Hand-over note after the visit to the school-kit distributor

They want a tracked humanoid robot that children of eight and over build from a pin-and-beam construction kit and then program. It is for classrooms and clubs, which find wheeled buggies dull. It must look like a standing figure with head, arms and two legs, not like a vehicle. They expect to take 20,000 kits a year.

What they asked for:
- It joins the sets that schools own: holes of 4.8 mm on an 8.0 mm pitch.
- Built, with its forearms raised, it fits a shelf bay 330 mm high, 200 mm wide and 180 mm deep. With cells it weighs 1 kg at most.
- It drives indoors on floors and tables at 0.2 m/s or more, and up ramps of 10 degrees with its arms in any position.
- The head turns at least 40 degrees each way under program control. A child who holds or twists it must not break anything.
- The arms take a pose and hold it with 20 g in each hand.
- The face changes, and can be read from 2 m.
- It runs at 9 V from AA cells. They are reached only with a tool, and whatever shuts them in must not get lost.
- It takes three of the schools' sensors, which have 4P4C plugs, and their programming lead, which ends in mini-USB B.
- It survives 50 builds, and passes EN 71-1 and EN 62115.

The factory cost should stay under 45 euros a kit, with tooling spread over three years.

The maker is an ordinary toy firm with its own design office, assembly and packing. Its suppliers do sheet metal and stamping, die casting, turned parts, circuit boards, plastics and rubber moulding, extrusion, springs, printing and prototypes.

## Design

**What the figure has to carry**

I budget 800 g: structure 340, controller, cells and their box 280, motor modules 180. That is 7.8 N. A 10 degree ramp asks for 7.8 × sin 10° = 1.4 N. The harder problem is balance, because a standing figure is tall and the shelf keeps it short.

| Choice | Option that loses | Why | Chosen |
|---|---|---|---|
| Track shape | Two drums, gear on a ground axle | Tips of the 36-tooth gear run 21.0 − 18.7 = 2.3 mm above the floor, in carpet and hair | Three drums, the top one driven; the gear clears the floor by 42 mm |
| Track | Chain of links | One link for each of the 30 rows makes 60 to clip together | One rubber belt a side |
| Track speed | Drum straight on the motor module | 0.88 m/s; a dead stop releases 0.31 J, and 0.08 J tips the robot | A further 3 to 1 |
| Cells | On the back, with the controller | 138 g moved back 52 mm shifts the centre of mass 9 mm; with the arms behind and 20 g in each hand, it tips at about 13 degrees instead of 16, and over half of what the 15-hole beam below gains is lost | In the chest |
| Arms | A motor at each shoulder and elbow | Four more modules of 60 g bring it to 1.04 kg, and add to a cost that isn't worked out yet | Friction joints, set by hand |

**Tall on a 112 mm base**

The ground axles sit in the end holes of a 15-hole beam, the longest in the kit, so they stand 112 mm apart. I estimate the centre of mass at 136 mm high and 54 mm ahead of the rear axle. It then tips backward at atan(54/136) = 22 degrees, at about 19 with both arms stretched behind, and at about 16 with 20 g in each hand as well. On a 13-hole beam, 96 mm, with the front axle left where it is, that last figure would be about 10, the slope of the ramp itself, which leaves nothing for pulling away.

Cells between the feet would sit lower, but would fill the gap that makes two legs. In the chest they lie across the body in two staggered columns.

**Drive: one module, three times**

Each module has a brushed size 130 motor and three spur stages of 10 and 30 teeth, 27 to 1. It gives 420 rpm unloaded, 0.05 N m working and 0.25 N m at stall. A magnet and two Hall latches count its turns. Outside it, gears of 12 and 36 teeth, module 1, turn the track's top drum.

- Torque: 0.9 × 3 × 0.05 = 0.135 N m a side. At the belt's 20 mm radius that is 6.7 N a track.
- Need: 1.4 N for the whole ramp. Turning on the spot at a friction of 0.8 takes 0.8 × 7.8 × 112/4 = 175 N mm, or 1.2 N a track at 141 mm spacing.
- Speed: ten belt rows, about 126 mm, a turn at 140 rpm gives 0.29 m/s unloaded, and 0.23 at working torque.

A module is 55.2 mm deep and the legs leave 56.2 mm between them, so two cannot lie end to end. The left motor therefore lies behind its output and the right one above it.

Ten studs on each 39 mm drum reach through the belt, and drive and guide it, so the drums need no flanges. The belt is moulded 1.2% short and holds itself tight. Cross axles turn in round beam holes with 0.2 mm of play. A braced frame carries the outer ends of the top and rear axles; the front one runs in the guard rail.

**A head that may be held**

The third module turns the neck through the same 3 to 1. At stall that would put 0.9 × 3 × 0.25 = 0.68 N m into a head that a child holds. So the large gear here is a detent clutch, meant to slip at about 0.24 N m, above the working 0.135. Friction may spread that from 0.20 to 0.33.

The controller limits the head to 45 degrees. A stop at 47 gives the neck its zero, and another at 52 meets a twisting hand.

Two 21 mm LED matrices make the face. From 2 m, their 2.2 mm dot pitch spans 3.8 arc minutes, and the eye resolves about one.

**Arms that stay put**

At full stretch the load asks 0.2 N × 0.14 m = 0.028 N m of the shoulder, and the arm itself about as much. On a snap pin of 2.35 mm radius that would take 24 N of rubbing, which a slotted plastic pin does not keep up. So each joint turns on a steel spacer, clamped by an M3 screw and lock nut. The spacer's length squeezes a 2 mm rubber washer to 1.6 mm, and nothing needs setting. I estimate 0.17 N m.

**Pieces, materials, processes**

The 24 straight beams alone make 480,000 a year, so plastic is moulded. Beams of one length share a mould, whatever their colour.

| Pieces | Material and process | What it asks of the shape |
|---|---|---|
| Beams, frames, covers, housings | ABS, injection moulded | 0.7 degree draft on most walls, most covers 1.6 mm thick, holes that widen from their middle, slides for cross holes |
| 99 pins, bushes, short axles, most gears | Acetal, injection moulded | Slots and 35 degree ramps, so that pins snap and pull out |
| 44 and 80 mm axles | Glass-filled nylon, injection moulded | A collar as shoulder |
| Clutch hub, first and output gears | PA6, injection moulded | Even walls |
| Belts | Rubber, compression moulded | Holes formed by pins on the core |
| Three kinds of circuit board | FR4, reflowed | Screw holes or solder tags |

Motors, magnets, matrices, jacks, contacts, fuses, switches, speaker, screws and the battery door's cord are bought.

**Power and leads**

Six AA cells in series give 9 V. A strap fuse in their box, a fuse on the main board and one at each motor guard the circuit, and one slide switch cuts all drives. The controller sits on the back, with its latching jacks in its top and bottom faces, where a hand reaches them on the built robot. The track modules' six-core leads run behind the hips to the controller's bottom, and the neck module's runs inside the torso to its top. The display's four-core lead hangs in a loop behind the neck, so the head can turn.

**Building and service**

The factory closes modules, controller and display, fits out the battery box and ties its door to it. The child pins the shoulder deck round the neck module, then builds two sides with gears, drums and belts. Deck, chest plate, hip beam and battery box join them. Cells, flank panels, controller, chest covers, head and arms follow, and the leads go in last. To change cells, swing the left arm clear, pull off the left flank panel and loosen two captive screws. The door then hangs on its cord, whose slack is tucked back into the door's rim before the panel goes on.

**Check against the brief**

The model that follows doesn't yet have the gear case and neck guard called for below, and can't be released without them.

| Target | Verdict |
|---|---|
| 8.0 mm pitch, 4.8 mm holes | Met as drawn, with 4.7 mm pins; the fit with the schools' own pieces is to be tried |
| 330 × 200 × 180 mm | Met: 294 × 178 × 171 |
| 1 kg | 0.8 kg budgeted; to be weighed |
| 0.2 m/s | 0.23 at working torque with a full 9 V at the motors; losses in cells, diode and fuses leave little in hand, so to be tested; under 7.9 V at the motors it misses, and the outer 3 to 1 must come down |
| 10 degree ramp | With both arms behind it and 20 g in each hand, tips at an estimated 16 degrees, which leaves 6 for pulling away; to be tested |
| Head 40 degrees each way | Met: 45 |
| Head held or twisted | Clutch and stops; to be tested |
| 20 g in each hand | Estimated threefold margin; to be tested |
| Face read from 2 m | Met for dot size, 3.8 arc minutes against about one; brightness in a sunlit classroom to be tested |
| 9 V, cells behind a tool, nothing lost | Met: the screws stay in the door, and since the door itself would come off loose, a 1 mm nylon cord ties it to the box. The cord runs in the gap between two cells and the wall, so the cells slide out past it. It gives 50 mm; the door's lugs reach 11 mm into the bay, which leaves 39 mm to lay the door aside |
| Three sensors, mini-USB | Met for the plugs: three free 4P4C jacks and the socket. The sensors' pin order and voltage must be asked of the distributor |
| 50 builds, EN 71-1, EN 62115 | EN 71-1 missed as long as a finger can reach the track gears or the neck's large one; all else to be tested |
| 45 euros | Not costed: pieces, packing and moulds, these spread over 60,000 kits, must be priced before release; shared moulds, one module design and unpowered arms serve it |

The hip cover leaves the gears open from behind, and most of the large one open in front, below and toward the other leg as well, where a small finger may reach it and be hurt. Both gears must be shut in on all these sides, until a test finger no longer gets to their teeth. A plain plate won't do: the large gear runs 0.3 mm from the layer of beams beside it, and the shin's sloping beam crosses that layer. What has to be worked out is a case that closes round both gears, leaves room for shin, bush and belt, and can be fitted before the drum. The neck's large gear also lies open behind, above the controller, and needs a guard there that leaves room for the leads.

Weak spots:
- A shove or a steeper slope throws the robot over. The 112 mm base helps, but can't rule it out, so the robot must be shown to stay whole and safe when it falls.
- On the ramp with its arms behind and 20 g in each hand, the robot bears 9.7 × (tan 16° − tan 10°) = 1.1 m/s² before it rears up. So the controller must take 0.4 s to reach full speed, which asks for 0.29/0.4 = 0.7 m/s²; the model notes only the slow stop so far.
- Stopping dead from full speed in reverse gives 0.034 J. The centre of mass must rise 10.3 mm before the robot tips, which takes 0.08 J. With both arms stretched behind and 20 g in each hand it is 6 mm, or about 0.05 J, and on a ramp far less, so the controller takes 0.4 s to stop as well. An obstacle that it backs into on a ramp may still throw it over; a lower top speed in reverse has to be worked out against that.
- The loop of lead behind the neck is exposed, and still needs a clip or sleeve against a hand that pulls at it.
- The shin, hip and temple covers, track frames, elbow links, pauldrons and face corners need separate moulds for their mirror images.

design.py (build123d, millimetres) builds the pieces and their assembly, and ends with product, the parts list, where each made piece names the folder of its shop programs. Part 1 of 4:

FILE: design.py
"""Tracked humanoid of a pin-and-beam robot kit. It faces -y, and its left side is +x."""

import math
from collections import defaultdict
from functools import cache

from build123d import *


# ---- The pin-and-beam system: 4.8 holes on an 8 grid, cross axles of 4.6
PITCH = 8
BEAM = 7.8
HALF = BEAM / 2
CORNER_R = 3
HOLE = 4.8
RECESS_D, RECESS = 5.6, 0.5  # seat of a pin's collar or lip
RAMP = 35  # of a lip, and of the ledge behind which it catches: 15 to 20 N pull a pin or a peg
HOLE_DRAFT = 0.01  # of radius for each mm from a hole's middle
RELIEF_D = 3.2  # cores out the land between four holes
PIN_D, PIN_LIP_D, PIN_BORE, PIN_SLOT, PEG_SLOT = 4.7, 5.5, 2.8, 1.8, 2.2
LONG_LIP_D = 5.4  # a long pin's leading lips, which pass through two holes
GRIP, SLIT = 0.04, 1.2  # the elastic overlap, on the diameter, of an axle or a long pin; the slit of a stud or a bush
CRUSH, CRUSH_RIB = 0.24, 0.4  # overlap and size of the ribs of a fit that is made once, at the factory
STUD_D, STUD_BEAD, STUD_ROOT, STUD_L, STUD_BORE, STUD_BOSS = 4.7, 4.9, 5.2, 3.8, 2.6, 6  # its halves spring into a hole
AXLE_D, AXLE_ARM = 4.6, 1.9  # the running clearance comes off the axle
COLLAR_D, COLLAR_T = 5.4, 0.8  # an axle's shoulder, in the recess of its first beam
CROSS_ARM, CROSS_L, LEAD_IN = AXLE_ARM + 0.06, 5.8, 0.8
BUSH_D = 7.2
AXLES = {"motor": 32, "front": 44, "rear": 36, "top": 44, "neck": 80}
WALL = 1.6
DRAFT = 0.7
SLOPE = math.tan(math.radians(DRAFT))
INSIDE_R, RIB_R = WALL / 2, 0.5  # rounds where two walls meet, and at the root of a rib
SHUT_OFF = 3  # lean of a notch's sides, along which the halves of its mould shut
LEAN = math.tan(math.radians(SHUT_OFF))
SCREW_PILOT, SCREW_CLEAR, SCREW_BOSS, SCREW_HEAD = 1.7, 2.4, 4.4, 4.7  # for 2.2 tapping screws

# ---- Layers of beams, from the middle outward
INNER_X, SIDE_X, OUTER_X, GEAR_X, POST_X, GUARD_X = 24, 32, 40, 48, 68, 76

# ---- Tracks
DRUM_D, DRUM_W, DRUM_STUDS = 39, 15.8, 10
BELT_BEND_D = DRUM_D - 1.4  # as moulded, in 80 Shore A: the drums stretch the belt by 1.2%, to about 5 N
DRUM_STUD_D, DRUM_STUD_TIP, DRUM_STUD_H = 3.6, 3.2, 1.4  # the studs reach through the belt, and drive and guide it
BELT_W, BELT_T, BELT_X = 37, 1.4, 70.5
BELT_ROWS, BELT_ROW_GAP, BELT_HOLE, BELT_RING = 30, 17, 4.2, 6.2
RIB_W, RIB_H, RIB_GAP, RING_H = 0.9, 0.8, 3.3, 0.55
STUD_X = BELT_X - BELT_ROW_GAP / 2
AXLE_Z = BELT_BEND_D / 2 + BELT_T + RIB_H
FRONT_Y, SPINE_Y, BACK_Y, REAR_Y = -56, 16, 24, 56
TOP_Z = AXLE_Z + 5 * PITCH
DRUMS = {"front": (FRONT_Y, AXLE_Z), "rear": (REAR_Y, AXLE_Z), "top": (SPINE_Y, TOP_Z)}
TRACK_TIE, PELVIS_TIE = GUARD_X - OUTER_X - PITCH, 2 * SIDE_X - PITCH
TIE_YS, BRACE_RUN, BRACE_RISE = (-24, 8), 4 * PITCH, 3 * PITCH
TRACK_PIN_YS = (SPINE_Y - BRACE_RUN, SPINE_Y)
BELT_START = 9  # from the end of the upper run to the first row of holes
GEAR_MODULE, GEAR_TEETH, GEAR_W, GEAR_SHIFT = 1, (12, 36), 5.4, 0.3
GEAR_EFFICIENCY = 0.9
DRIVE_Z = TOP_Z + GEAR_MODULE * sum(GEAR_TEETH) / 2

# ---- Legs and hips
LEG_HOLES = (8, 15)  # along the foot, up the post
SHIN_Z, SHIN_L, STAY_Y, STAY_L = DRIVE_Z - PITCH, 80, -48, 16
HIP_Z = DRIVE_Z + 2 * PITCH
# A shell's section: place along it, crown (across, high), foot (across, high), fullness
SHIN_UPPER = [(22.5, 3.5, 11.9, -13.5, -6, 0.85), (54.4, 5.5, 11.9, -13.5, -7, 0.85)]
SHIN_LOWER = [(54.6, -7, 13.5, 11.9, -7.5, 0.85), (94, -8, 10.5, 10.5, -7, 0.85)]
SHIN_PINS, SHIN_NOTCH = (40, 72), (66, 86, 1.6)
HIP_COVER = [(28, 11.5), (-6.2, 11.5), (-6.8, -3.7)]
HIP_COVER_R, HIP_COVER_SPAN, HIP_COVER_NICKS = 7, (-8, 23), (-4, 19)
PELVIS = [(x, 3.7, 11.9, -25, -3, 0.6) for x in (-21, 21)]

# ---- Torso
RAIL_Y, RAIL_LOW, RAIL_HOLES = -32, HIP_Z + 3 * PITCH, 11
RAIL_HIGH = RAIL_LOW + (RAIL_HOLES - 1) * PITCH
RAIL_BEND = math.degrees(math.atan2(4, 3))
RAIL_RUN, RAIL_RISE = math.sin(math.radians(RAIL_BEND)), math.cos(math.radians(RAIL_BEND))
RAIL_TOP_HOLES, RAIL_FOOT_HOLES = 3, 5
RAIL_SEAMS, SEAM = (-4.5 * PITCH, -0.5 * PITCH), 0.4  # from the rail's middle; a seam's depth
CHEST_Z = (RAIL_LOW + RAIL_HIGH) / 2
TILE_W, TILE_T, TILE_EDGE = 24, 3, 0.3
TILE_NICK = (2, 0.4, 0.8)  # wide, deep, high: sinks the gate's vestige clear of the next tile
PANEL_FLAT, PANEL_SLOPE, PANEL_R = 31.5, 31.4, 6
PANEL = [(-HALF, TILE_T), (PANEL_FLAT - 4, TILE_T), (PANEL_FLAT - 4 + PANEL_SLOPE * RAIL_RISE, TILE_T - PANEL_SLOPE * RAIL_RUN)]
BIB = [(-11.9, 12), (10, 12), (26.6, -11), (26.8, -15.7)]  # the sunk middle panel
BIB_R = 3
FLANK_Z, FLANK_L, FLANK_PINS, FLANK_SLOT = CHEST_Z - PITCH / 2, 78, 20, 4.4
FLANK = [(x, -3, 11.9, -26.5, 4.2, 0.6) for x in (-FLANK_L / 2, FLANK_L / 2)]
NECK_Y, SHOULDER_Y, SHOULDER_Z = 8, 0, RAIL_HIGH + 2 * PITCH
YOKE_FRONT, YOKE_BACK, YOKE_TOP, YOKE_TILT, YOKE_LUGS = -16, 4, 2.8, 13, (-24, 8)
NECK_W, NECK_FRONT, NECK_BACK = 20, -11, 8.4
NECK_RANGE, NECK_STOP, HEAD_STOP = 45, 47, 52  # the controller's limit, the stop at which it finds its zero, and the stop for a hand
STOP_RADII, STOP_W, STOP_H = (3.7, 6.6), 4.4, 1.8  # the head's lug in the neck block
HOME_RADII, HOME_W, HOME_RIB, HOME_TOP = (8.6, 10.6), 6, 5.5, 15.5  # the lug of the clutch's hub, and the yoke's ribs that stop it
# The neck's clutch: two spring arms of its gear lie in notches of its hub, and slip at about 0.24 N m
CLUTCH_R, CLUTCH_RIM, CLUTCH_NOTCHES, CLUTCH_DEPTH, CLUTCH_ARM, CLUTCH_SPOKE = 7, 13.7, 12, 0.7, 2, 3.6
CLUTCH_SLIP = 0.24
DECK_Z = RAIL_HIGH - PITCH

# ---- Head
HEAD_Z, HEAD_W, HEAD_H, HEAD_R = SHOULDER_Z + 43.6, 72, 48, 20
FACE_Y, FACE_SEAM, FACE_D, FACE_R = -4.1, 8, 17.4, 6
BEZEL_W, BEZEL_H, BEZEL_R, BEZEL_BACK, BEZEL_T = 52.6, 31.5, 7, 16, 3.2
BEZEL_PIP, BEZEL_PIP_D = (17.6, 12.9), 2.6  # stands free beside the display board, and takes the mould's gate
MATRIX, MATRIX_T, MATRIX_DOT, MATRIX_PITCH = 21, 6.2, 1.6, 2.2
MATRIX_X = MATRIX / 2 + 0.1
CHEEK_H, BROW_W = 8, 16
CORNER_STUD, BROW_STUD, CHEEK_STUD = (23.6, 14.2), (8, 18.3), (26, 0)
FACE_SCREWS, FACE_PEG_X = [(-11, 12.9), (11, -12.9)], 20
DISPLAY_Z, DISPLAY_BOARD, DISPLAY_TAB, BOARD_T = 10.6, (45, 22), (30, 30), 1.6
DISPLAY_SOCKET = (-2, -12)
PH_L, PH_ACROSS, PH_H, PH_PITCH, PH_MATED = 9.9, (-2.8, 1.7), 6, 2, 8  # JST PH, 4-way, about its row of pins
HEAD_SIDE_X = 32
HEAD_PINS, FACE_PLATE = [(-8, 0), (8, 0)], (59.8, 43.8, 16)
TEMPLE = [(x, -15.9, 20, 4, 4.1, 0.8) for x in (-28, 11.9)]
JAW = [(x, -15.9, 20, 4, 4.1, 0.8) for x in (-11.9, 11.9)]
TEMPLE_NOTCH = (-4, 4, 2.2)
CROWN, CROWN_R = [(-16.4, 18.8), (19.4, 18.8), (19.9, 4.1)], 9
CREST = [(3.8, WALL), (-6.1, WALL), (-9.8, 6.8), (-18.8, 6.4)]
CREST_R, CREST_T, CREST_Y = 3, WALL, -12.2

UPPER_ARM, ARM_X, FOREARM_X = 64, 62, 54
SWING, BEND = {1: -16, -1: 4}, {1: 57, -1: 63}
# Shoulder and elbow turn on a steel spacer, which an M3 screw clamps on a lock nut; its length squeezes a rubber washer by a fifth, to hold 0.17 N m
SPACER_D, SPACER_BORE, SPACER_L = 4.5, 3.2, 10
WASHER_D, WASHER_T, PIVOT_GAP = 7.8, 2, 1.6
NUT_AF, NUT_H, NUT_SEAT = 5.5, 4, 3.2  # ISO 10511 M3, and its seat behind the face that carries the washer
PIVOT_HOLE, PIVOT_BORE, PIVOT_EYE, PIVOT_SEAT = SPACER_D + 0.1, 5.9, 9.4, SPACER_L - NUT_SEAT  # the head's seat lies before that face
ELBOW_RANGE = (-74, 74)  # from straight, until cuff meets sleeve
CLAW_ARM_RANGE = (-28.5, 302)
PAULDRON = [(5, -8.2, 18.2, 15.5, 0.15, 0.8), (41.5, -13, 15, 9, 0.15, 0.8)]
PAULDRON_PIN, PAULDRON_POST, PAULDRON_NOTCH, PAULDRON_STEP = (16.5, 7), (23, -7), (11, 20, 3.5), (14, -7.7)
SLEEVE_S, SLEEVE_L = 37.5, 40
SLEEVE = [(x, -5.5, 15.5, 17, 0.15, 0.85) for x in (-SLEEVE_L / 2, SLEEVE_L / 2)]
CUFF_S, CUFF_L, CUFF_SUNK = 32, 40, 1.3
CUFF = [(x, -5.5, 11.9, 17.3, -3.8, 0.8) for x in (-CUFF_L / 2, CUFF_L / 2)]
ARM_NOTCH, ARM_TAB, ARM_TAB_STEP, END_WALL = (-11, 11, 2.2), 24, 1.5, 2
WRIST_S = 52
HAND_AF, WRIST_L, HUB_L, HUB_BORE = 20, 16, 13.4, 9
KEY_D, KEY_R, KEY_NECK, KEY_L = 3.6, 7.4, 2.2, 5.8  # a finger's key in the hub
FINGER = [(-7, 0.1), (3, 0.1), (9.5, -0.9), (11, 1.6), (3, 3.8), (-6, 3.8)]
FINGER_W, FINGER_ANGLES, HAND_ROLL = 13, (30, 150, 270), 18
THUMB_X = (-5.5, 3.9)
HOOK = [(4, -3.8), (13, -3.8), (19, 5), (19, 19), (13.5, 24.5), (4, 24), (4, 21.2), (11.5, 20.6), (14.8, 17), (14.8, 6), (12, 4), (4, 4)]
HOOK_T = 16

# ---- Motor module, from its face on the output axis
MODULE_W, MODULE_L, MOTOR_U = 23.8, 43.9, 32
PLATE_Z, ROOM_Z, FLOOR_Z, MOTOR_Z, WELL_Z, CAP_Z, DOME_Z = -7.8, -9.2, -19.4, -21, -51.4, -53, -55.2
STAGE_TEETH, STAGE_MODULES = (10, 30), (0.5, 0.5, 0.6)  # at stall the teeth bear 18, 35 and 33 MPa
FIRST_U, SECOND_U = 22, 12
LEVELS, PINION_L = [(-19.1, -17.3), (-17, -14.6), (-14.2, -9.4)], 3  # the three wheels, and the motor's pinion
GEAR_PIN_D, GEAR_PIN_L, GEAR_PIN_Z = 1.5, 14, -22.2
GEAR_PLAY = 0.15  # on the diameter of pins and journals
HUB_D, PILOT_D, SOCKET_DEPTH = 7.3, 3, 10.5
CASE_R, BOSS_BLEND, CAN_R = 0.7, 1.2, 0.8  # rounds at the case's floors, beside its bosses, and at the can's drawn end
FACE_SEAT, MODULE_SCREWS, CAP_SCREWS = -5, [(17, 9.2), (17, -9.2), (40, 0)], [(41.2, 8.6), (22.8, -8.6)]
MOTOR_D, MOTOR_FLATS, MOTOR_L, MOTOR_BOSS, MOTOR_SHAFT = 20.1, 15.1, 25, 6.1, 2
ENCODER_Z, ENCODER_BOARD, ENCODER_T, ENCODER_TAB_Y, ENCODER_LEAD_Y = -48.5, (14, 19), 1, 7.4, 4.4
MAGNET_D, MAGNET_T, MAGNET_Z = 6, 3, -53
LEAD_W, LEAD_T, LEAD_PITCH, PAD_PITCH, CAP_POSTS = 7, 1, 1.02, 1.27, (5.4, 7.4)
LEAD_GRIP = 0.85  # the cap squeezes the lead to this
MOTOR_RPM, MOTOR_WORKING, MOTOR_STALL = 420, 0.05, 0.25  # at the module's output

# ---- Controller, from the front of its lid
CONTROL_Z, CONTROL_W, CONTROL_H, CONTROL_R = RAIL_LOW + 36, 55.8, 79.8, 3
CONTROL_WALL, CONTROL_T, CONTROL_PIN, CASE_SEAT = 2, 24.8, 36, 4.6
MAIN_Z, MAIN_BOARD = 9.6, (51, 75)  # its back, which carries what a hand reaches
CASE_SCREWS = [(x, y) for x in (-16.5, 22) for y in (-20.5, 20.5)]
# Modular jacks, latch outward: 6P6C (RJ12) for the motors, 4P4C (RJ10) for the bus. Each is given by its place across, and its end of the case
JACK_W, PLUG_W, JACK_PEGS = {6: 13.2, 4: 11.2}, {6: 9.65, 4: 7.65}, {6: 10.16, 4: 7.62}
JACK_D, JACK_H, JACK_PEG_D, JACK_PEG_Y, JACK_PIN_YS = 16, 13, 3.2, -6, (-12.35, -14.89)
PEG_MOUTH = 2  # the outer peg holes of the lower row open to the board's edges
PLUG_Z, PLUG_H, PLUG_IN, PLUG_OUT = 5.6, 6.6, 9, 9.6
LATCH_W, LATCH_TAIL, LATCH_T, LATCH_BARB, LATCH_Y, LATCH_Z = 6, 3.2, 0.8, 0.6, -1.2, 10.2  # it catches behind the jack's front wall
MOTOR_JACKS = {"left": (4.4, -1), "right": (18.3, -1), "neck": (7.9, 1)}
BUS_JACKS = [(-4.8, 1), (-16.5, 1), (-8.2, -1), (-19.55, -1)]  # the display, then three sensors
INLET_AT, INLET_BODY, INLET_Z, INLET_DEPTH = (19.3, 1), (9, 14.5, 11), 6.5, 9.5  # DC barrel socket 5.5 x 2.1
INLET_PINS, INLET_HOLE = [(INLET_AT[0], CONTROL_H / 2 - d) for d in (13.7, 7.7)], 2.6
BARREL_D, BARREL_GRIP_D, BARREL_GRIP_L = 5.5, 9, 18
SPEAKER_AT, SPEAKER_D, SPEAKER_H = (0, 12.5), 20, 8.6
KEYS, KEY_BODY, CAP_D, KEY_H, KEY_TRAVEL = {"run key": (-10, -13.5), "select key": (10, -13.5)}, (6, 6, 3.5), 8, 17, 0.25
LAMP_AT, LAMP_D, LAMP_H = (0, -13.5), 3, 15.6
SWITCH_AT, SWITCH_BODY, SWITCH_LEVER, SWITCH_TRAVEL = (21.4, 8), (12.7, 8, 6.6), (4, 7, 3), 4
SWITCH_PINS, SWITCH_HOLE = [(SWITCH_AT[0] - 2.4, SWITCH_AT[1] + d) for d in (4.7, 0, -4.7)], 1.6
USB_Y, USB_PLUG = -8, (11, 8.5)  # room for a mini-USB B plug

# ---- Battery box in the chest, ahead of the rear axle: z runs to the robot's left, and y up from the rail's lower bend
CELL_D, CELL_L, CELL_PITCH, CELL_X = 14.3, 50.3, 14.6, -5.6  # IEC R6
CELL_SPOTS = [(CELL_X - k % 2 * CELL_PITCH * math.cos(math.pi / 6), k * CELL_PITCH / 2) for k in range(6)]
BOX_BACK, BAY_L, BOX_R, DOOR_T = HALF - SIDE_X, 56, 9.5, 2
GUIDE_H, NEST_D = 11, 2.1  # the ribs and posts that keep the cells in their places
BAY_FLOOR = BOX_BACK + WALL
BAY_TOP = BAY_FLOOR + BAY_L
BOX_STUDS, BOX_PINS, DOOR_SCREWS, DOOR_EAR = (8, 24), (16, 32), [(-1.3, -11.6), (-20, 48.8)], 7.6
CONTACT_T, CONTACT_W, BUTTON_H, PIP_D, PIP_H, PIP_AT = 0.4, 8.6, 1.2, 1.8, 1.4, 5.2  # nothing but the buttons comes within 0.7 of a cell's plus end
STRAP, TAG_AT = (10, 2.5, 0.7), (-3.5, -5.8)  # the strap fuse, and a single contact's solder tag
CAPTIVE_L, CAPTIVE_THREAD, CAPTIVE_WAIST, KEEPER_D, KEEPER_T, INSERT_SUNK = 10, 3.5, 1.8, 5, 0.5, 4
CORD_D, CORD_HOLE, CORD_AT = 1, 1.4, (-24.3, 12.5)  # ties the door to the box, in the gap between two cells and the wall

X, Y, Z = Vector(1, 0, 0), Vector(0, 1, 0), Vector(0, 0, 1)
UP = (Align.CENTER, Align.CENTER, Align.MIN)
DOWN = (Align.CENTER, Align.CENTER, Align.MAX)


# ---- Features that many pieces share


def turned(*points):
    """A solid of revolution about z, from (radius, z) points."""
    with BuildPart() as solid:
        with BuildSketch(Plane.XZ):
            Polygon(*points, align=None)
        revolve(axis=Axis.Z)
    return solid.part


def post(d, root, tip):
    """A round post, or the core of a hole, d across at its tip and drafted toward its root."""
    return turned((0, root), (d / 2 + SLOPE * abs(tip - root), root), (d / 2, tip), (0, tip))


def prism(outline, start, end, taper=DRAFT):
    """An outline that stands at z = start and narrows toward z = end."""
    with BuildPart() as solid:
        with BuildSketch(Plane.XY.offset(start)):
            add(outline)
        extrude(amount=end - start, dir=Z)
        walls = [face for face in solid.faces() if abs(face.normal_at().Z) < 0.5]
        draft(walls, Plane((0, 0, start), z_dir=(0, 0, end - start)), taper)
    return solid.part


def pocket(outline, mouth, floor, r=INSIDE_R, taper=DRAFT):
    """A drafted hollow whose walls meet its floor in a round."""
    with BuildPart() as hollow:
        add(prism(outline, mouth, floor, taper))
        fillet(hollow.edges().group_by(Axis.Z)[0 if floor < mouth else -1], r)
    return hollow.part


def leaning(x0, x1, y0, y1, floor, mouth):
    """A notch through a wall that runs along x: from x0 to x1 at its floor, and wider toward its mouth."""
    spread = LEAN * abs(mouth - floor)
    with BuildPart() as notch:
        with BuildSketch(Plane.XZ.offset(-y0)):
            Polygon((x0, floor), (x1, floor), (x1 + spread, mouth), (x0 - spread, mouth), align=None)
        extrude(amount=y1 - y0, dir=Y)
    return notch.part


def slab(outline, low=-HALF, high=HALF, parting=0, taper=DRAFT):
    """An outline drafted both ways from its parting."""
    with BuildPart() as solid:
        add([prism(outline, parting, high, taper), prism(outline, parting, low, taper)])
    return solid.part


def rounded(x0, x1, y0, y1, r):
    with BuildSketch() as outline:
        with Locations(((x0 + x1) / 2, (y0 + y1) / 2)):
            RectangleRounded(x1 - x0, y1 - y0, r)
    return outline.sketch


def centred(w, h, r):
    return rounded(-w / 2, w / 2, -h / 2, h / 2, r)


def figure(points, r=0):
    with BuildSketch() as outline:
        Polygon(*points, align=None)
        if r:
            fillet(outline.vertices(), r)
    return outline.sketch


def block(x0, x1, y0, y1, z0, z1):
    return Solid.make_box(x1 - x0, y1 - y0, z1 - z0, Plane((x0, y0, z0)))


def inside_corners(part):
    """The sharp edges at which two faces meet in a hollow."""
    faces, found = defaultdict(list), ShapeList()
    for face in part.faces():
        for edge in face.edges():
            faces[edge].append((face.normal_at(edge @ 0.5), edge % 0.5))
    for edge, sides in faces.items():
        (first, along), (second, _) = sides[0], sides[-1]
        if first.cross(second).dot(along) < -0.5:
            found.append(edge)
    return found


def cut_at(points, tool, rotation=(0, 0, 0)):
    with Locations(*points):
        add(tool, rotation=rotation, mode=Mode.SUBTRACT)


def add_at(points, feature, rotation=(0, 0, 0)):
    with Locations(*points):
        add(feature, rotation=rotation)


def row(count, start=None):
    start = -(count - 1) * PITCH / 2 if start is None else start
    return [start + k * PITCH for k in range(count)]


@cache
def pin_hole(far=0.1):
    """A hole through a beam, drafted from its middle, with a ramped recess at each end; far carries the upper recess on, through a shell."""
    r, seat, ledge = HOLE / 2, RECESS_D / 2, HALF - RECESS
    throat = ledge - (seat - r) / math.tan(math.radians(RAMP))
    mouth = r + HOLE_DRAFT * throat
    bore = [(seat, -ledge), (mouth, -throat), (r, 0), (mouth, throat), (seat, ledge)]
    return turned((0, -4), (seat + 0.03, -4), *bore, (seat + 0.03 + SLOPE * far, HALF + far), (0, HALF + far))


@cache
def relief(d=RELIEF_D):
    return turned((0, -4), (d / 2 + 0.06, -4), (d / 2, 0), (d / 2 + 0.06, 4), (0, 4))


def crush_ribs(d, start, end, count=4, turn=0, inward=False):
    """Sharp ribs along z whose tips overlap a mating diameter d; on a shaft they have a lead-in at their end."""
    way = -1 if inward else 1
    tip = (d + way * CRUSH) / 2
    with BuildPart() as ribs:
        with BuildSketch(Plane.XY.offset(start)):
            with PolarLocations(tip - way * CRUSH_RIB, count, turn):
                RegularPolygon(CRUSH_RIB, 4)
        extrude(amount=end - start)
        if not inward:
            ramp = end - math.copysign(0.9, end - start)
            add(turned((0, start), (tip + 0.1, start), (tip + 0.1, ramp), (tip - 0.3, end), (0, end)), mode=Mode.INTERSECT)
    return ribs.part


@cache
def stud(rise=0):
    """A slit stud with a bead near its tip, below z = 0, under a boss that rises so far."""
    r, bead, boss, bore = STUD_D / 2, STUD_BEAD / 2, STUD_BOSS / 2, STUD_BORE / 2
    top = [(boss, 0), (boss + SLOPE * rise, rise), (bore - SLOPE * rise, rise)] if rise else [(bore, 0)]
    shank = [(r - 0.2, -STUD_L), (bead, 0.6 - STUD_L), (bead, 1.1 - STUD_L), (r, 1.7 - STUD_L), (r, -RECESS), (STUD_ROOT / 2, 0)]
    with BuildPart() as solid:
        add(turned((bore + SLOPE * STUD_L, -STUD_L), *shank, *top))
        add(prism(centred(2 * STUD_BOSS, SLIT + 0.1, 0.2), -STUD_L, 0), mode=Mode.SUBTRACT)
    return solid.part


@cache
def stud_hole(depth):
    """The seat of a stud, down from z = 0, with its lead-in."""
    r = HOLE / 2
    mouth = [(0, 0.2), (r + 0.36, 0.2), (r + HOLE_DRAFT * (HALF - RECESS), -0.65)]
    return turned(*mouth, (r, 0.05 - min(depth, 3.5)), (r - 0.05, -depth), (0, -depth))


def lips(end, way=1, across=PIN_LIP_D):
    """Two crescents along x that catch in the recess of a beam which ends there; they ramp in and out."""
    r, out, crest = PIN_D / 2, (across - PIN_D) / 2, -0.1 - RECESS
    foot = crest - 0.45 / math.tan(math.radians(RAMP))
    ramps = [(0, foot), (r - 0.45, foot), (r, crest), (r, crest + 0.05), (r - 0.55, -0.12), (0, -0.12)]
    lip = turned(*((radius, way * (end + z)) for radius, z in ramps))
    return [Pos(0, y) * Rot(0, 90, 0) * lip for y in (-out, out)]


def slot(root, way, wide):
    """Parts a pin along x, from a round root to its tip."""
    with BuildPart() as tool:
        with BuildSketch():
            with Locations((root + way * PITCH / 2, 0)):
                SlotOverall(PITCH, wide)
        extrude(amount=HALF, both=True)
    return tool.part


@cache
def peg():
    """A slotted snap peg along x, from the face of its piece at x = 0."""
    r, lip = PIN_D / 2, PIN_LIP_D / 2
    with BuildPart() as solid:
        add(turned((0, -0.3), (lip, -0.3), (lip, RECESS + 0.2), (r, RECESS + 0.2), (r, PITCH - 0.4), (r - 0.1, PITCH), (0, PITCH)), rotation=(0, 90, 0))
        add(lips(PITCH + 0.1))
        add(slot(0.9, 1, PEG_SLOT), mode=Mode.SUBTRACT)
    return solid.part


def cross(d, arm):
    with BuildSketch() as outline:
        Rectangle(d + 1, arm)
        Rectangle(arm, d + 1)
        Circle(d / 2, mode=Mode.INTERSECT)
    return outline.sketch


@cache
def cross_hole(above=10, below=10, length=CROSS_L):
    """Leads an axle in, grips its tips at z = 0, and is round and free beyond."""
    end, free, grip = length / 2, (HOLE + 0.1) / 2, (AXLE_D - GRIP) / 2
    with BuildPart() as tool:
        add(turned((0, -end), (free - 0.1, -end), (grip, -0.5), (grip, 0.5), (free - 0.1, end), (0, end)))
        extrude(cross(HOLE + 1, CROSS_ARM), end, both=True, mode=Mode.INTERSECT)
        for way, far in ((1, above), (-1, below)):
            mouth = [(0, end - LEAD_IN), (AXLE_ARM / 2, end - LEAD_IN), (free, end), (free + SLOPE * (far - end), far), (0, far)]
            add(turned(*((radius, way * z) for radius, z in mouth)))
    return tool.part


def teeth(module, count, shift):
    """Involute teeth of 20 degrees with round roots, one of them along +x."""
    pressure = math.radians(20)
    pitch, backlash = module * count / 2, 0.1 * module
    base, tip, root = pitch * math.cos(pressure), pitch + module * (1 + shift) - 0.05 * module, pitch - module * (1.25 - shift)
    involute = lambda a: math.tan(a) - a
    half = lambda r: (module * (math.pi / 2 + 2 * shift * math.tan(pressure)) - backlash) / (2 * pitch) + involute(pressure) - involute(math.acos(min(base / r, 1)))
    low, step = root + 0.25 * module, 2 * math.pi / count
    start = max(base, low)
    edges = []
    for k in range(count):
        at = lambda r, side, turn=k * step: (r * math.cos(turn + side * half(r)), r * math.sin(turn + side * half(r)))
        for side in (-1, 1):
            edges.append(Edge.make_three_point_arc(at(start, side), at((start + tip) / 2, side), at(tip, side)))
        edges.append(Edge.make_line(at(tip, -1), at(tip, 1)))
        edges.append(Edge.make_three_point_arc(at(low, 1), at(root, 0, (k + 0.5) * step), at(low, -1, (k + 1) * step)))
        edges += [Edge.make_line(at(low, side), at(start, side)) for side in (-1, 1) if low < start]
    face = Face(Wire(edges))
    return face if face.normal_at().Z > 0 else -face


def arc_of(section, inset, lift=0):
    """A shell's curve from crown to foot, inset from its outside."""
    x, crown_y, crown_z, foot_y, foot_z, fullness = section
    way = math.copysign(1, foot_y - crown_y)
    corner = foot_y - way * (0.03 * (crown_z - foot_z) + inset)
    return Edge.make_bezier((x, crown_y, crown_z - inset), (x, corner, crown_z - inset), (x, foot_y - way * inset, foot_z + lift), weights=[1, fullness, 1])


def closed(curve, *points):
    corners = [curve @ 1, *points, curve @ 0]
    return Face(Wire([curve, *(Edge.make_line(a, b) for a, b in zip(corners, corners[1:]))]))


def skin(sections):
    """The wall of a curved shell, lofted along x."""
    faces = []
    for section in sections:
        outer, inner = arc_of(section, 0), arc_of(section, WALL)
        faces.append(Face(Wire([outer, Edge.make_line(outer @ 1, inner @ 1), inner, Edge.make_line(inner @ 0, outer @ 0)])))
    return Solid.make_loft([f.outer_wire() for f in faces], ruled=True)


def beneath(sections, inset=WALL / 2):
    """What lies under a shell, from so deep in its wall."""
    wires = []
    for section in sections:
        curve = arc_of(section, inset)
        crown, foot = curve @ 0, curve @ 1
        wires.append(closed(curve, foot - 30 * Z, Vector(crown.X, crown.Y, foot.Z - 30)).outer_wire())
    return Solid.make_loft(wires, ruled=True)


def notch_tool(sections, x0, x1, high):
    """Takes so much off a shell's foot, from x0 to x1."""
    first, last = sections
    foot_y, foot_z = (a + (b - a) * ((x0 + x1) / 2 - first[0]) / (last[0] - first[0]) for a, b in zip(first[3:5], last[3:5]))
    y0, y1 = sorted((foot_y - math.copysign(3.6, foot_y), 4 * foot_y))
    return leaning(x0, x1, y0, y1, foot_z + high, foot_z - 30)


def shell(sections, pins, posts=(), notch=None, cuts=(), walls=None, hollow=None, rims=False):
    """A curved shell over a beam at z = 0: bosses for snap pins, with rims where they break through, posts that locate it,
    a notch in its foot, cuts in its crown, and walls of that outline, less their hollow, down to the beam."""
    seat, high = PITCH - HALF, max(s[2] for s in sections) + 1
    with BuildPart() as bosses:
        if walls:
            add(prism(walls, high, seat))
        if hollow:
            add(hollow, mode=Mode.SUBTRACT)
        add_at(pins, post(BEAM - 0.3, high, seat))
        for at in posts:
            add_at([at], post(PIN_D - 0.1, high, 1))
            cut_at([at], post(2.2, 0.9, high))
        add(beneath(sections), mode=Mode.INTERSECT)
    with BuildPart() as part:
        if rims:
            add_at(pins, post(BEAM - 0.4, seat, PITCH + HALF))
            add(beneath(sections), mode=Mode.SUBTRACT)
        add(skin(sections))
        for tool in [*cuts, *([notch_tool(sections, *notch)] if notch else [])]:
            add(tool, mode=Mode.SUBTRACT)
        add(bosses.part)
        cut_at([(x, y, PITCH) for x, y in pins], pin_hole(high))
    return part.part


def arm_shell(sections, posts, sunk=0):
    """Closed along its crown, where a tab stands out, and so far inside both ends."""
    (edge, crown, _, foot, _, _), tab = sections[1], ARM_TAB / 2
    back, end = crown + ARM_TAB_STEP, edge - sunk
    outside = [(tab, crown), (tab, back), (end, back), (end, foot)]
    inside = [(end - END_WALL, foot + 1), (end - END_WALL, back + END_WALL), (tab - 3, back + END_WALL), (tab - 3, crown + END_WALL)]
    both = lambda half: half + [(-x, y) for x, y in half[::-1]]
    with BuildPart() as hollow:
        with BuildSketch(mode=Mode.PRIVATE) as outline:
            add(figure(both(inside)))
            fillet(outline.vertices().filter_by(lambda v: math.dist((abs(v.X), v.Y), inside[1]) < 0.01), END_WALL / 2 + 0.2)
        add(prism(outline.sketch, sections[1][2] + 1, PITCH - HALF - 0.2, -DRAFT))
        add(beneath(sections, WALL), mode=Mode.INTERSECT)
        roof = hollow.faces().filter_by(GeomType.PLANE, reverse=True).sort_by(SortBy.AREA)[-1]
        fillet(roof.edges().sort_by(Axis.Z)[1:], INSIDE_R)
    cuts = [block(x0, x1, crown - 1, back, 0, 30) for x0, x1 in ((-2 * edge, -tab), (tab, 2 * edge))]
    return shell(sections, [(0, 0)], posts, ARM_NOTCH, cuts, figure(both(outside)), hollow.part)


def inset_path(path, depth):
    """The corners of a path, moved so far down under it."""
    corners = [Vector(*p) for p in path]
    way = math.copysign(1, corners[-1].X - corners[0].X)
    normals = [(b - a).normalized().cross(Z) * way for a, b in zip(corners, corners[1:])]
    mitres = [normals[0], *((a + b) / (1 + a.dot(b)) for a, b in zip(normals, normals[1:])), normals[-1]]
    return [c + m * depth for c, m in zip(corners, mitres)]


def bent(path, radius, thick, x0, x1):
    """A panel from x0 to x1 whose outside follows a path in (y, z) with rounded bends."""
    inner = inset_path(path, thick)
    with BuildPart() as panel:
        with BuildSketch(Plane.YZ.offset(x0)):
            with BuildLine():
                FilletPolyline(*path, radius=radius)
                FilletPolyline(*inner, radius=max(radius - thick, 1))
                Line(path[0], inner[0])
                Line(path[-1], inner[-1])
            make_face()
        extrude(amount=x1 - x0, dir=X)
    return panel.part


def mirrored(part):
    with BuildPart() as other:
        add(part)
        mirror(about=Plane.XZ, mode=Mode.REPLACE)
    return other.part


# ---- Beams, pins and axles


@cache
def make_beam(holes, span=0):
    """Holes through both pairs of faces; a tie beam spans so far, and has a peg at each end."""
    end = (span or holes * PITCH) / 2 - 0.1
    with BuildPart() as beam:
        with BuildSketch(mode=Mode.PRIVATE) as outline:
            if span:
                RectangleRounded(2 * end, BEAM, 0.8)
            else:
                SlotOverall(2 * end, BEAM)
        add(slab(outline.sketch))
        cut_at([(x, 0) for x in row(holes)], pin_hole())
        cut_at([(x, 0) for x in row(holes)], pin_hole(), (90, 0, 0))
        if span:
            add_at([Location((end, 0, 0)), Location((-end, 0, 0), (0, 0, 180))], peg())
    return beam.part


@cache
def make_track_frame(side=1):
    """A thin L with a brace, pinned to the guard rail at its corner and at the brace's foot; it carries the outer ends of the top and the rear axle."""
    foot, knee = Vector(-BRACE_RUN, 0), Vector(0, BRACE_RISE)
    pins, way = [tuple(foot), (0, 0)], (knee - foot).normalized()
    holes = [(x, 0) for x in row(5, PITCH)] + [(0, y) for y in row(6, PITCH)]
    back, top = holes[4][0] + HALF, holes[-1][1] + HALF
    with BuildPart() as frame:
        with BuildSketch(mode=Mode.PRIVATE) as outline:
            with Locations((foot + knee - way) / 2):
                SlotCenterToCenter((knee - foot).length - 1, BEAM, X.get_angle(way))
            add(figure([(-HALF, -HALF), (back, -HALF), (back, HALF), (HALF, HALF), (HALF, top), (-HALF, top)], CORNER_R))
            fillet(outline.vertices().filter_by(lambda v: abs(v.X + HALF) < 0.01 and abs(v.Y - BRACE_RISE) < PITCH), 1)
        add(slab(outline.sketch, 0, HALF, HALF / 2))
        add_at(pins, post(BUSH_D + 0.2, 0.5, -HALF))
        cut_at(pins, pin_hole())
        cut_at(holes + [tuple(foot + way * d) for d in row(4, PITCH)], post(HOLE, HALF + 0.1, -0.1))
    return frame.part if side > 0 else mirrored(frame.part)


def foot_holes():
    """Plain upright holes through the foot, cored from its sole."""
    return [Pos(-x, 0) * Rot(-90, 0, 0) * post(HOLE + 0.1, -4, 4) for x in row(LEG_HOLES[0] - 1, PITCH)]


@cache
def make_leg_frame():
    """The foot runs along -x and the post along +y."""
    foot, up = [(-x, 0) for x in row(LEG_HOLES[0], 0)], [(0, y) for y in row(LEG_HOLES[1] - 1, PITCH)]
    toe, top = foot[-1][0] - HALF, up[-1][1] + HALF
    with BuildPart() as frame:
        add(slab(figure([(toe, -HALF), (HALF, -HALF), (HALF, top), (-HALF, top), (-HALF, HALF), (toe, HALF)], 2)))
        cut_at(foot + up, pin_hole())
        cut_at(up[1:], pin_hole(), (0, 90, 0))
        add(foot_holes(), mode=Mode.SUBTRACT)
    return frame.part


def seam(depth):
    """A V groove along z."""
    with BuildPart() as groove:
        with BuildSketch():
            RegularPolygon(depth, 4)
        extrude(amount=PITCH, both=True)
    return groove.part


def rail_holes():
    """The chest rail's holes as (y, z), from its foot up."""
    foot = [(RAIL_Y + k * PITCH * RAIL_RUN, RAIL_LOW - k * PITCH * RAIL_RISE) for k in range(RAIL_FOOT_HOLES, 0, -1)]
    top = [(RAIL_Y + k * PITCH * RAIL_RUN, RAIL_HIGH + k * PITCH * RAIL_RISE) for k in range(1, RAIL_TOP_HOLES + 1)]
    return foot + [(RAIL_Y, z) for z in row(RAIL_HOLES, RAIL_LOW)] + top


@cache
def make_chest_rail():
    holes = [(y - RAIL_Y, z - CHEST_Z) for y, z in rail_holes()]
    bends = [holes[0], holes[RAIL_FOOT_HOLES], holes[-RAIL_TOP_HOLES - 1], holes[-1]]
    with BuildPart() as rail:
        add(slab(Face(Wire.make_polygon(bends, close=False).offset_2d(HALF))))
        cut_at(holes, pin_hole())
        for y in RAIL_SEAMS:
            cut_at([(0, y, z) for z in (-HALF, HALF)], seam(SEAM), (0, 90, 0))
            cut_at([(x, y) for x in (-HALF, HALF)], seam(3 * SEAM))
    return rail.part


@cache
def make_hip_plate():
    """Joins post, back beam, hip beam and chest rail; its origin is the hip beam's middle hole."""
    ear = (rail_holes()[1][0], rail_holes()[1][1] - DRIVE_Z)
    back, top = BACK_Y + HALF, 2 * PITCH + HALF
    lug = [(ear[0] + x, ear[1] + y) for x, y in ((2, HALF), (-HALF, HALF), (-HALF, -HALF))]
    outline = [(-HALF, -HALF), (back, -HALF), (back, top), (HALF, top), *lug, (-HALF, ear[1] - HALF - 0.6)]
    with BuildPart() as plate:
        add(slab(figure(outline, 2)))
        cut_at([ear] + [(x, y) for x in row(4, 0) for y in row(3, 0)], pin_hole())
        cut_at([(x, y) for x in row(3, 4) for y in row(2, 4)], relief())
    return plate.part


@cache
def make_chest_plate():
    """Takes the studs of the chest tiles, and is notched for the sunk panel."""
    edge, notch, floor = 3 * PITCH + HALF, TILE_W / 2 + 0.1, 2 * PITCH + HALF
    outline = [(-edge, -edge), (edge, -edge), (edge, edge), (notch, edge), (notch, floor), (-notch, floor), (-notch, edge), (-edge, edge)]
    with BuildPart() as plate:
        add(slab(figure(outline, 1)))
        cut_at([(x, y) for x in row(7) for y in row(7) if y < floor or abs(x) > notch], pin_hole())
        cut_at([(x, y) for x in row(6) for y in row(6) if y < floor - 1 or abs(x) > notch + 1], relief())
        add_at([Location((s * edge, y, 0), (0, 0, 90 - 90 * s)) for s in (1, -1) for y in (-2 * PITCH, 2 * PITCH)], peg())
    return plate.part


@cache
def make_pin(long=False):
    """A hollow snap pin along x with its collar at the origin; four low swells hold the long one in the middle of three beams."""
    r, lip, bore, collar = PIN_D / 2, PIN_LIP_D / 2, PIN_BORE / 2, RECESS + 0.1
    far, swell = 2 * PITCH if long else PITCH, (HOLE + GRIP) / 2 + HOLE_DRAFT
    tip = lambda end, way: [(r, way * (end - 0.5)), (r - 0.1, way * (end - 0.1)), (0, way * (end - 0.1))]
    with BuildPart() as pin:
        if long:
            add(turned((0, 1.5), (r - 0.05, 1.5), (swell, 3), (swell, 5), (r - 0.05, 6.5), (0, 6.5)), rotation=(0, 90, 0))
            extrude(Plane.YZ * cross(HOLE + 1, SLIT), PITCH, both=True, mode=Mode.INTERSECT)
        add(turned(*tip(PITCH, -1)[::-1], (r, -collar), (lip, -collar), (lip, collar), (r, collar), *tip(far, 1)), rotation=(0, 90, 0))
        add(lips(PITCH, -1) + lips(far, across=LONG_LIP_D if long else PIN_LIP_D))
        add(turned((0, -PITCH), (bore + SLOPE * PITCH, -PITCH), (bore, 0), (bore + SLOPE * far, far), (0, far)), rotation=(0, 90, 0), mode=Mode.SUBTRACT)
        add([slot(-1, -1, PIN_SLOT), slot(far - PITCH + 1, 1, PIN_SLOT)], mode=Mode.SUBTRACT)
    return pin.part


@cache
def make_axle(size, collar=True):
    """What is pressed on comes to rest on its collar, one pitch from the end at -x."""
    length = size - 0.2
    with BuildPart() as axle:
        extrude(Plane.YZ * cross(AXLE_D + 0.2, AXLE_ARM), length / 2, both=True)
        r, end = AXLE_D / 2, length / 2
        add(turned((0, -end), (r - 0.5, -end), (r, 0.5 - end), (r, end - 0.5), (r - 0.5, end), (0, end)), rotation=(0, 90, 0), mode=Mode.INTERSECT)
        if collar:
            with Locations(Plane.YZ.offset(PITCH - end)):
                Cylinder(COLLAR_D / 2, COLLAR_T, align=DOWN)
    return axle.part


@cache
def make_bush(length=BEAM):
    r, end = BUSH_D / 2, length / 2
    with BuildPart() as bush:
        add(turned((0, -end), (r - 0.06, -end), (r, 0), (r - 0.06, end), (0, end)))
        add([cross_hole(length=min(length, CROSS_L)), block(-BUSH_D, 0, -SLIT / 2, SLIT / 2, -length, length)], mode=Mode.SUBTRACT)
    return bush.part


@cache
def make_gear(count):
    shift = GEAR_SHIFT if count == min(GEAR_TEETH) else -GEAR_SHIFT
    rim = GEAR_MODULE * (count / 2 - 3.5)
    with BuildPart() as gear:
        extrude(teeth(GEAR_MODULE, count, shift), GEAR_W / 2, both=True)
        if rim > BUSH_D:
            for s in (1, -1):
                add(turned((BUSH_D / 2 + 0.3, s), (rim - 0.3, s), (rim, s * GEAR_W / 2), (BUSH_D / 2, s * GEAR_W / 2)), mode=Mode.SUBTRACT)
            with PolarLocations(PITCH + 1, 4):
                Hole(HOLE / 2)
            add([post(BUSH_D - 0.1, 0, -GEAR_W / 2 - 0.2), post(BUSH_D - 0.1, 0, BEAM - GEAR_W / 2 - 0.1)])
        add(cross_hole(), mode=Mode.SUBTRACT)
    return gear.part


def detent(tip):
    """A nose or notch with flanks of 45 degrees, whose tip lies so far out along x."""
    return [(tip + 1.2, -1.4), (tip, -0.2), (tip, 0.2), (tip + 1.2, 1.4)]


@cache
def make_clutch_gear():
    """Three spokes centre it on the hub; its two arms point the same way, so it slips alike in both senses."""
    near = CLUTCH_R + 0.4
    root = math.sqrt(CLUTCH_RIM**2 - near**2) + 0.3
    arm = [(near + CLUTCH_ARM, root), (near + CLUTCH_ARM, -1.5), (near, -1.5), (near, root)]
    with BuildPart() as gear:
        with BuildSketch() as web:
            add(teeth(GEAR_MODULE, GEAR_TEETH[1], -GEAR_SHIFT))
            Circle(CLUTCH_RIM, mode=Mode.SUBTRACT)
            for angle in (90, 225, 315):
                Rectangle(CLUTCH_RIM + 0.5, CLUTCH_SPOKE, angle, align=(Align.MIN, Align.CENTER))
            Circle(CLUTCH_R + 0.1, mode=Mode.SUBTRACT)
            for s in (1, -1):
                for outline in (arm, detent(CLUTCH_R - CLUTCH_DEPTH - GRIP)):
                    Polygon(*[(s * x, y) for x, y in outline], align=None)
            on_rim = web.vertices().filter_by(lambda v: math.isclose(math.hypot(v.X, v.Y), CLUTCH_RIM, abs_tol=0.01))
            fillet(on_rim.filter_by(lambda v: v.Y > CLUTCH_R and abs(v.X) > CLUTCH_R), RIB_R)  # the arms' roots
        extrude(amount=GEAR_W / 2, both=True)
    return gear.part


def lug_sector(radii, wide, swing=0, play=0):
    """A stop lug that points to +y, swept so far each way."""
    near, far = radii
    with BuildSketch() as sector:
        for turn in {-swing, swing}:
            Rectangle(wide, 2 * far, turn, align=(Align.CENTER, Align.MIN))
        if swing:
            Polygon((0, 0), (2 * far * math.tan(math.radians(swing)), 2 * far), (-2 * far * math.tan(math.radians(swing)), 2 * far), align=None)
        Circle(far + play, mode=Mode.INTERSECT)
        Circle(near - play, mode=Mode.SUBTRACT)
    return sector.sketch


CLUTCH_FLANGE, CLUTCH_HUB_L = GEAR_W + 0.3, SHOULDER_Z - RAIL_HIGH + HALF - 0.1


@cache
def make_clutch_hub():
    """Sits on the neck axle's collar, and reaches up to the yoke; its flange keeps the gear on, and carries the lug."""
    top, core = CLUTCH_FLANGE + WALL, BUSH_D / 2 + 0.2
    with BuildPart() as hub:
        with BuildSketch():
            Circle(CLUTCH_R)
            with PolarLocations(0, CLUTCH_NOTCHES):
                Polygon(*detent(CLUTCH_R - CLUTCH_DEPTH), align=None, mode=Mode.SUBTRACT)
        extrude(amount=CLUTCH_FLANGE)
        add([post(2 * HOME_RADII[1] + 0.4, CLUTCH_FLANGE, top), post(BUSH_D + 0.2, top, CLUTCH_HUB_L)])
        add(prism(lug_sector(HOME_RADII, HOME_W), top, HOME_TOP, 0.55), rotation=(0, 0, 180))
        add(turned((core, 0), (core + SLIT + 0.1, 0), (core + SLIT, CLUTCH_FLANGE - 1), (core + 0.1, CLUTCH_FLANGE - 1)), mode=Mode.SUBTRACT)
        cut_at([(0, 0, CROSS_L / 2)], cross_hole(CLUTCH_HUB_L))
    return hub.part


# ---- Tracks

DRUM_FACE = STUD_X - (BELT_X - BELT_W / 2)


@cache
def make_drum():
    """A crowned cup, closed toward +z, with its ring of studs at z = 0; its hub stands proud of the rim and takes the thrust."""
    r, face, lip, hub = DRUM_D / 2, DRUM_FACE, DRUM_FACE - DRUM_W, BUSH_D / 2 + 0.2
    outside = [(0, face), (r - 0.6, face), (r - SLOPE * face, face - 0.5), (r, 0), (r + SLOPE * lip, lip + 0.5)]
    inside = [(r - WALL, lip + 0.5), (r - WALL - 0.3, face - 2), (hub + 0.3, face - 2), (hub, lip), (0, lip)]
    with BuildPart() as drum:
        add(turned(*outside, *inside))
        fillet(drum.edges().filter_by(GeomType.CIRCLE).filter_by_position(Axis.Z, face - 2.1, face - 1.9), INSIDE_R)
        with PolarLocations(0, 6):
            add(prism(rounded(hub - 0.5, r - 1, -0.7, 0.7, 0.2), face - 1.5, lip + 3, 0.6))
        fillet(inside_corners(drum.part).filter_by(lambda e: e.center().Z > lip + 3.1), RIB_R)
        with PolarLocations(r, DRUM_STUDS):
            add(turned((0, -0.6), (DRUM_STUD_D / 2, -0.6), (DRUM_STUD_D / 2, 0), (DRUM_STUD_TIP / 2, DRUM_STUD_H), (0, DRUM_STUD_H)), rotation=(0, 90, 0))
        add(cross_hole(face + 1), mode=Mode.SUBTRACT)
    return drum.part


BELT_R = BELT_BEND_D / 2 + BELT_T / 2


def belt_runs():
    """For each drum: its centre, the angle at which the belt meets it, its wrap, and the straight run after it."""
    centres = [Vector(*c) for c in DRUMS.values()]
    ways = [b - a for a, b in zip(centres, centres[1:] + centres[:1])]
    angles = [math.atan2(w.Y, w.X) - math.pi / 2 for w in ways]
    return [(c, angles[k - 1], (angles[k] - angles[k - 1]) % math.tau, ways[k].length) for k, c in enumerate(centres)]


BELT_L = sum(wrap * BELT_R + run for _, _, wrap, run in belt_runs())
BELT_PITCH = BELT_L / BELT_ROWS


def on_belt(distance):
    """The place on the belt's outside so far along it, with z outward and x along the belt."""
    distance %= BELT_L
    for centre, start, wrap, run in belt_runs():
        if distance <= wrap * BELT_R + run:
            angle = start + min(distance / BELT_R, wrap)
            out, along = Vector(math.cos(angle), math.sin(angle)), Vector(-math.sin(angle), math.cos(angle))
            return Plane(centre + out * (BELT_BEND_D / 2 + BELT_T) + along * max(distance - wrap * BELT_R, 0), along, out).location
        distance -= wrap * BELT_R + run


def drum_turn(name):
    """The angle at which a drum's stud stands in a hole of the belt."""
    runs, k = belt_runs(), list(DRUMS).index(name)
    before = sum(wrap * BELT_R + run for _, _, wrap, run in runs[:k])
    middle = before + runs[k][2] * BELT_R / 2
    hole = BELT_START + round((middle - BELT_START) / BELT_PITCH) * BELT_PITCH
    return runs[k][1] + (hole - before) / BELT_R

@cache
def make_belt():
    """One rubber band with three ribs at each row of holes; its width is along z."""
    # Its maker cures it round; here it has the shape in which it lies on the three drums
    triangle, sunk = Wire.make_polygon(list(DRUMS.values())), -0.6
    rows = [BELT_START + k * BELT_PITCH for k in range(BELT_ROWS)]
    holes = [on_belt(s) * Pos(0, y) for s in rows for y in (-BELT_ROW_GAP / 2, BELT_ROW_GAP / 2)]
    with BuildPart() as belt:
        extrude(Face(triangle.offset_2d(BELT_BEND_D / 2 + BELT_T), [triangle.offset_2d(BELT_BEND_D / 2)]), BELT_W / 2, both=True)
        add_at([on_belt(s + d) for s in rows for d in (-RIB_GAP, 0, RIB_GAP)], block(-RIB_W / 2, RIB_W / 2, -BELT_W / 2, BELT_W / 2, sunk, RIB_H))
        add_at(holes, Solid.make_cylinder(BELT_RING / 2, RING_H - sunk, Plane.XY.offset(sunk)))
        cut_at(holes, Solid.make_cylinder(BELT_HOLE / 2, 5, Plane.XY.offset(-3)))
    return belt.part


# ---- Covers of legs and torso


@cache
def make_upper_shin(side=1):
    part = shell(SHIN_UPPER, [(SHIN_PINS[0], 0)], [(SHIN_PINS[0] + PITCH, 0)])
    return part if side > 0 else mirrored(part)


@cache
def make_lower_shin(side=1):
    part = shell(SHIN_LOWER, [(SHIN_PINS[1], 0)], [(SHIN_PINS[1] - PITCH, 0)], SHIN_NOTCH, rims=True)
    return part if side > 0 else mirrored(part)


def hip_nicks():
    y, z = HIP_COVER[-1]
    return [block(x - SLIT / 2, x + SLIT / 2, y - 1, y + WALL + 1, z - 1, z + 3) for x in HIP_COVER_NICKS]


@cache
def make_hip_cover(side=1):
    """Hides the gears of a track."""
    with BuildPart() as cover:
        add(bent(HIP_COVER, HIP_COVER_R, WALL, *HIP_COVER_SPAN))
        add(hip_nicks(), mode=Mode.SUBTRACT)
        add_at([(0, y, HALF) for y in (PITCH, BACK_Y)], stud(HIP_COVER[0][1] - HALF - WALL / 2))
    return cover.part if side > 0 else mirrored(cover.part)


@cache
def make_pelvis_cover():
    return shell(PELVIS, [(0, 0)], [(-2 * PITCH, 0), (2 * PITCH, 0)])


@cache
def make_flank_panel():
    """A curved skin on a slotted bar that lies along x at z = PITCH."""
    pins, top, straight = [(-FLANK_PINS, 0), (FLANK_PINS, 0)], PITCH + HALF, FLANK_L / 2 - 1.5
    both = [skin(FLANK), slab(centred(FLANK_L - 0.4, BEAM, 1), PITCH - HALF, top - 0.3, top - WALL / 2)]
    with BuildPart() as panel:
        add(both)
        add(block(-straight, straight, -HALF - WALL, 0, PITCH, top - WALL / 2), mode=Mode.INTERSECT)
        fillet(inside_corners(panel.part).sort_by(Axis.Z)[0], INSIDE_R)
        add(both)
        cut_at([(x, y, PITCH) for x, y in pins], pin_hole())
        cut_at([(x, -PITCH) for x, _ in pins], post(HOLE, top + 1, PITCH))
        inner, outer, end = FLANK_PINS - 4.2, FLANK_PINS + 4.2, FLANK_L / 2 - 2
        for x0, x1 in ((-end, -outer), (-inner, inner), (outer, end)):
            add(pocket(rounded(x0, x1, -FLANK_SLOT / 2, FLANK_SLOT / 2, 1), top + 1, PITCH - HALF + WALL), mode=Mode.SUBTRACT)
    return panel.part


def tile_body(rise=0):
    """A tile whose back edge lies so much higher than its middle."""
    half = HALF * math.cos(math.asin(rise / HALF))
    with BuildPart() as tile:
        with BuildSketch(Plane.YZ):
            Polygon((-half, -rise), (half, rise), (half, rise + TILE_T), (-half, TILE_T - rise), align=None)
        extrude(amount=TILE_W / 2 - 0.1, both=True)
        chamfer(tile.faces().sort_by(Axis.Z)[-1].edges(), TILE_EDGE)
    return tile.part


@cache
def make_tile():
    wide, deep, high = TILE_NICK
    with BuildPart() as tile:
        add(tile_body())
        add_at([(-PITCH, 0), (0, 0)], stud())
        add(prism(rounded(-wide / 2, wide / 2, HALF - 0.1 - deep, PITCH, 0.4), -1, high), mode=Mode.SUBTRACT)
    return tile.part


@cache
def make_sloped_tile():
    with BuildPart() as tile:
        add(tile_body(HALF * math.sin(math.radians(YOKE_TILT))))
        add_at([(0, 0, -0.7)], stud())
        add(turned((STUD_BORE / 2, -0.7), (STUD_ROOT / 2, -0.7), (STUD_ROOT / 2 + 0.03, 1), (STUD_BORE / 2 - 0.02, 1)))
    return tile.part


@cache
def make_chest_panel():
    """Flat along +y from its first stud, then sloped like the chest rail."""
    with BuildPart() as panel:
        add(bent(PANEL, PANEL_R, TILE_T, -TILE_W, TILE_W))
        add(prism(centred(TILE_W - 0.1, 200, 1), TILE_T + 1, -30, 0.55), mode=Mode.INTERSECT)
        add_at([(0, 0), (0, PITCH)], stud())
    return panel.part


@cache
def make_bib():
    with BuildPart() as bib:
        add(bent(BIB, BIB_R, WALL, 0.1 - TILE_W / 2, TILE_W / 2 - 0.1))
        add_at([(x, 0, HALF) for x in (-PITCH, PITCH)], stud(BIB[0][1] - HALF - WALL / 2))
    return bib.part


def yoke_top(y):
    return YOKE_TOP + (y - YOKE_FRONT) * math.tan(math.radians(YOKE_TILT))


YOKE_TILES = (YOKE_FRONT + 4, YOKE_FRONT + 11.8)
YOKE_SKIRT, NECK_STUD_X = -4, 6.5


def nut_slot():
    """Takes a nut from below, behind its seat at x = 0; its gable centres the nut, and the screw's tip has room beyond."""
    corner, low = (NUT_AF + 0.2) / math.sqrt(3), YOKE_SKIRT - 0.1
    gable = [(-4, low), (4, low), (4, corner - 4 / math.sqrt(3)), (0, corner), (-4, corner - 4 / math.sqrt(3))]
    with BuildPart() as tool:
        add(prism(rounded(-NUT_H - 0.8, 0.05, -NUT_AF / 2 - 0.15, NUT_AF / 2 + 0.15, 0.2), low, corner + 0.1))
        extrude(Plane.YZ * figure(gable), PITCH, both=True, mode=Mode.INTERSECT)
        add(prism(rounded(-NUT_H - 2.5, -1, -1.8, 1.8, 0.5), low, 1.8))
    return tool.part


@cache
def make_yoke():
    """Carries the shoulders' nuts, the top tiles, the neck and its stops; its origin is on the neck's axis, level with the shoulders."""
    edge, inside, gap, rim, pivot = SIDE_X + HALF, SIDE_X - HALF, TILE_W / 2, YOKE_FRONT + 15.8, SHOULDER_Y - NECK_Y
    slope = [(YOKE_FRONT - 1, yoke_top(YOKE_FRONT - 1)), (rim, yoke_top(rim)), (rim + 0.2, 20), (YOKE_FRONT - 1, 20)]
    with BuildPart() as yoke:
        add(prism(rounded(-edge, edge, YOKE_FRONT, YOKE_BACK, 1), YOKE_SKIRT, yoke_top(rim) + TILE_T))
        extrude(Plane.YZ * figure(slope), 40, both=True, mode=Mode.SUBTRACT)
        add(prism(centred(2 * gap + 0.4, 60, 1), 14, YOKE_TOP), mode=Mode.SUBTRACT)
        add(prism(rounded(0.5 - gap, gap - 0.5, 0, NECK_BACK + 0.5, 1), YOKE_SKIRT, YOKE_TOP))
        for hollow in (rounded(-inside, inside, YOKE_FRONT + WALL, YOKE_BACK - 2.4, 1), rounded(2 - gap, gap - 2, 0, NECK_BACK - 1, 1)):
            add(prism(hollow, YOKE_SKIRT - 0.1, 0.1), mode=Mode.SUBTRACT)
        for s in (1, -1):
            add(prism(rounded(s * TILE_W - 10, s * TILE_W + 10, -0.8, YOKE_BACK - WALL, 1), YOKE_SKIRT - 0.1, 4.6), mode=Mode.SUBTRACT)
            for y, y0, y1 in ((YOKE_LUGS[0], -HALF, PITCH + WALL), (YOKE_LUGS[1], -5.6, HALF)):
                add(prism(rounded(s * INNER_X - HALF, s * INNER_X + HALF, y + y0, y + y1, 1), YOKE_SKIRT, -PITCH - HALF))
                cut_at([(s * INNER_X, y, -PITCH)], pin_hole())
            cut_at([(s * INNER_X, YOKE_FRONT - 2.2, -PITCH)], relief())
            seat = edge - NUT_SEAT
            cut_at([(s * (seat - 0.5), pivot)], Solid.make_cylinder(PIVOT_HOLE / 2, 5), (0, s * 90, 0))
            cut_at([(s * seat, pivot)], nut_slot(), (0, 0, 90 - 90 * s))
            add_at([(s * (seat - 1.2), pivot)], crush_ribs(NUT_AF, -2, 2, 2, 90, inward=True))
            near, far = HOME_RADII
            rib = rounded(*sorted((s * HOME_W / 2, s * (HOME_W / 2 + HOME_RIB))), -far, -near, 0.3)
            add(prism(rib, 0.5, -PITCH), rotation=(0, 0, s * NECK_STOP))
            seats = [(s * TILE_W, y, yoke_top(y) - 0.7) for y in YOKE_TILES]
            cut_at(seats, stud_hole(6))
            cut_at(seats, post(RECESS_D, 3, 0))
            cut_at([(s * NECK_STUD_X, 0, YOKE_TOP)], stud_hole(4))
        add(post(HOLE + 0.2, YOKE_TOP + 0.1, 0), mode=Mode.SUBTRACT)
    return yoke.part


NECK_H = HEAD_Z - PITCH / 2 - CROWN[0][1] - SHOULDER_Z - YOKE_TOP - 0.1


@cache
def make_neck_block():
    with BuildPart() as neck:
        add(prism(rounded(-NECK_W / 2, NECK_W / 2, NECK_FRONT, NECK_BACK, 1.5), 0, NECK_H))
        add(prism(rounded(WALL - NECK_W / 2, NECK_W / 2 - WALL, NECK_FRONT + WALL, NECK_BACK - WALL, 0.5), 0, NECK_H - 2), mode=Mode.SUBTRACT)
        add_at([(-NECK_STUD_X, 0), (NECK_STUD_X, 0)], stud(NECK_H - 1))
        extrude(lug_sector(STOP_RADII, STOP_W, HEAD_STOP, 0.2).moved(Pos(0, 0, NECK_H - STOP_H - 0.2)), 3, dir=Z, mode=Mode.SUBTRACT)
        with Locations((0, 0, NECK_H)):
            Hole(HOLE / 2, 3)
    return neck.part
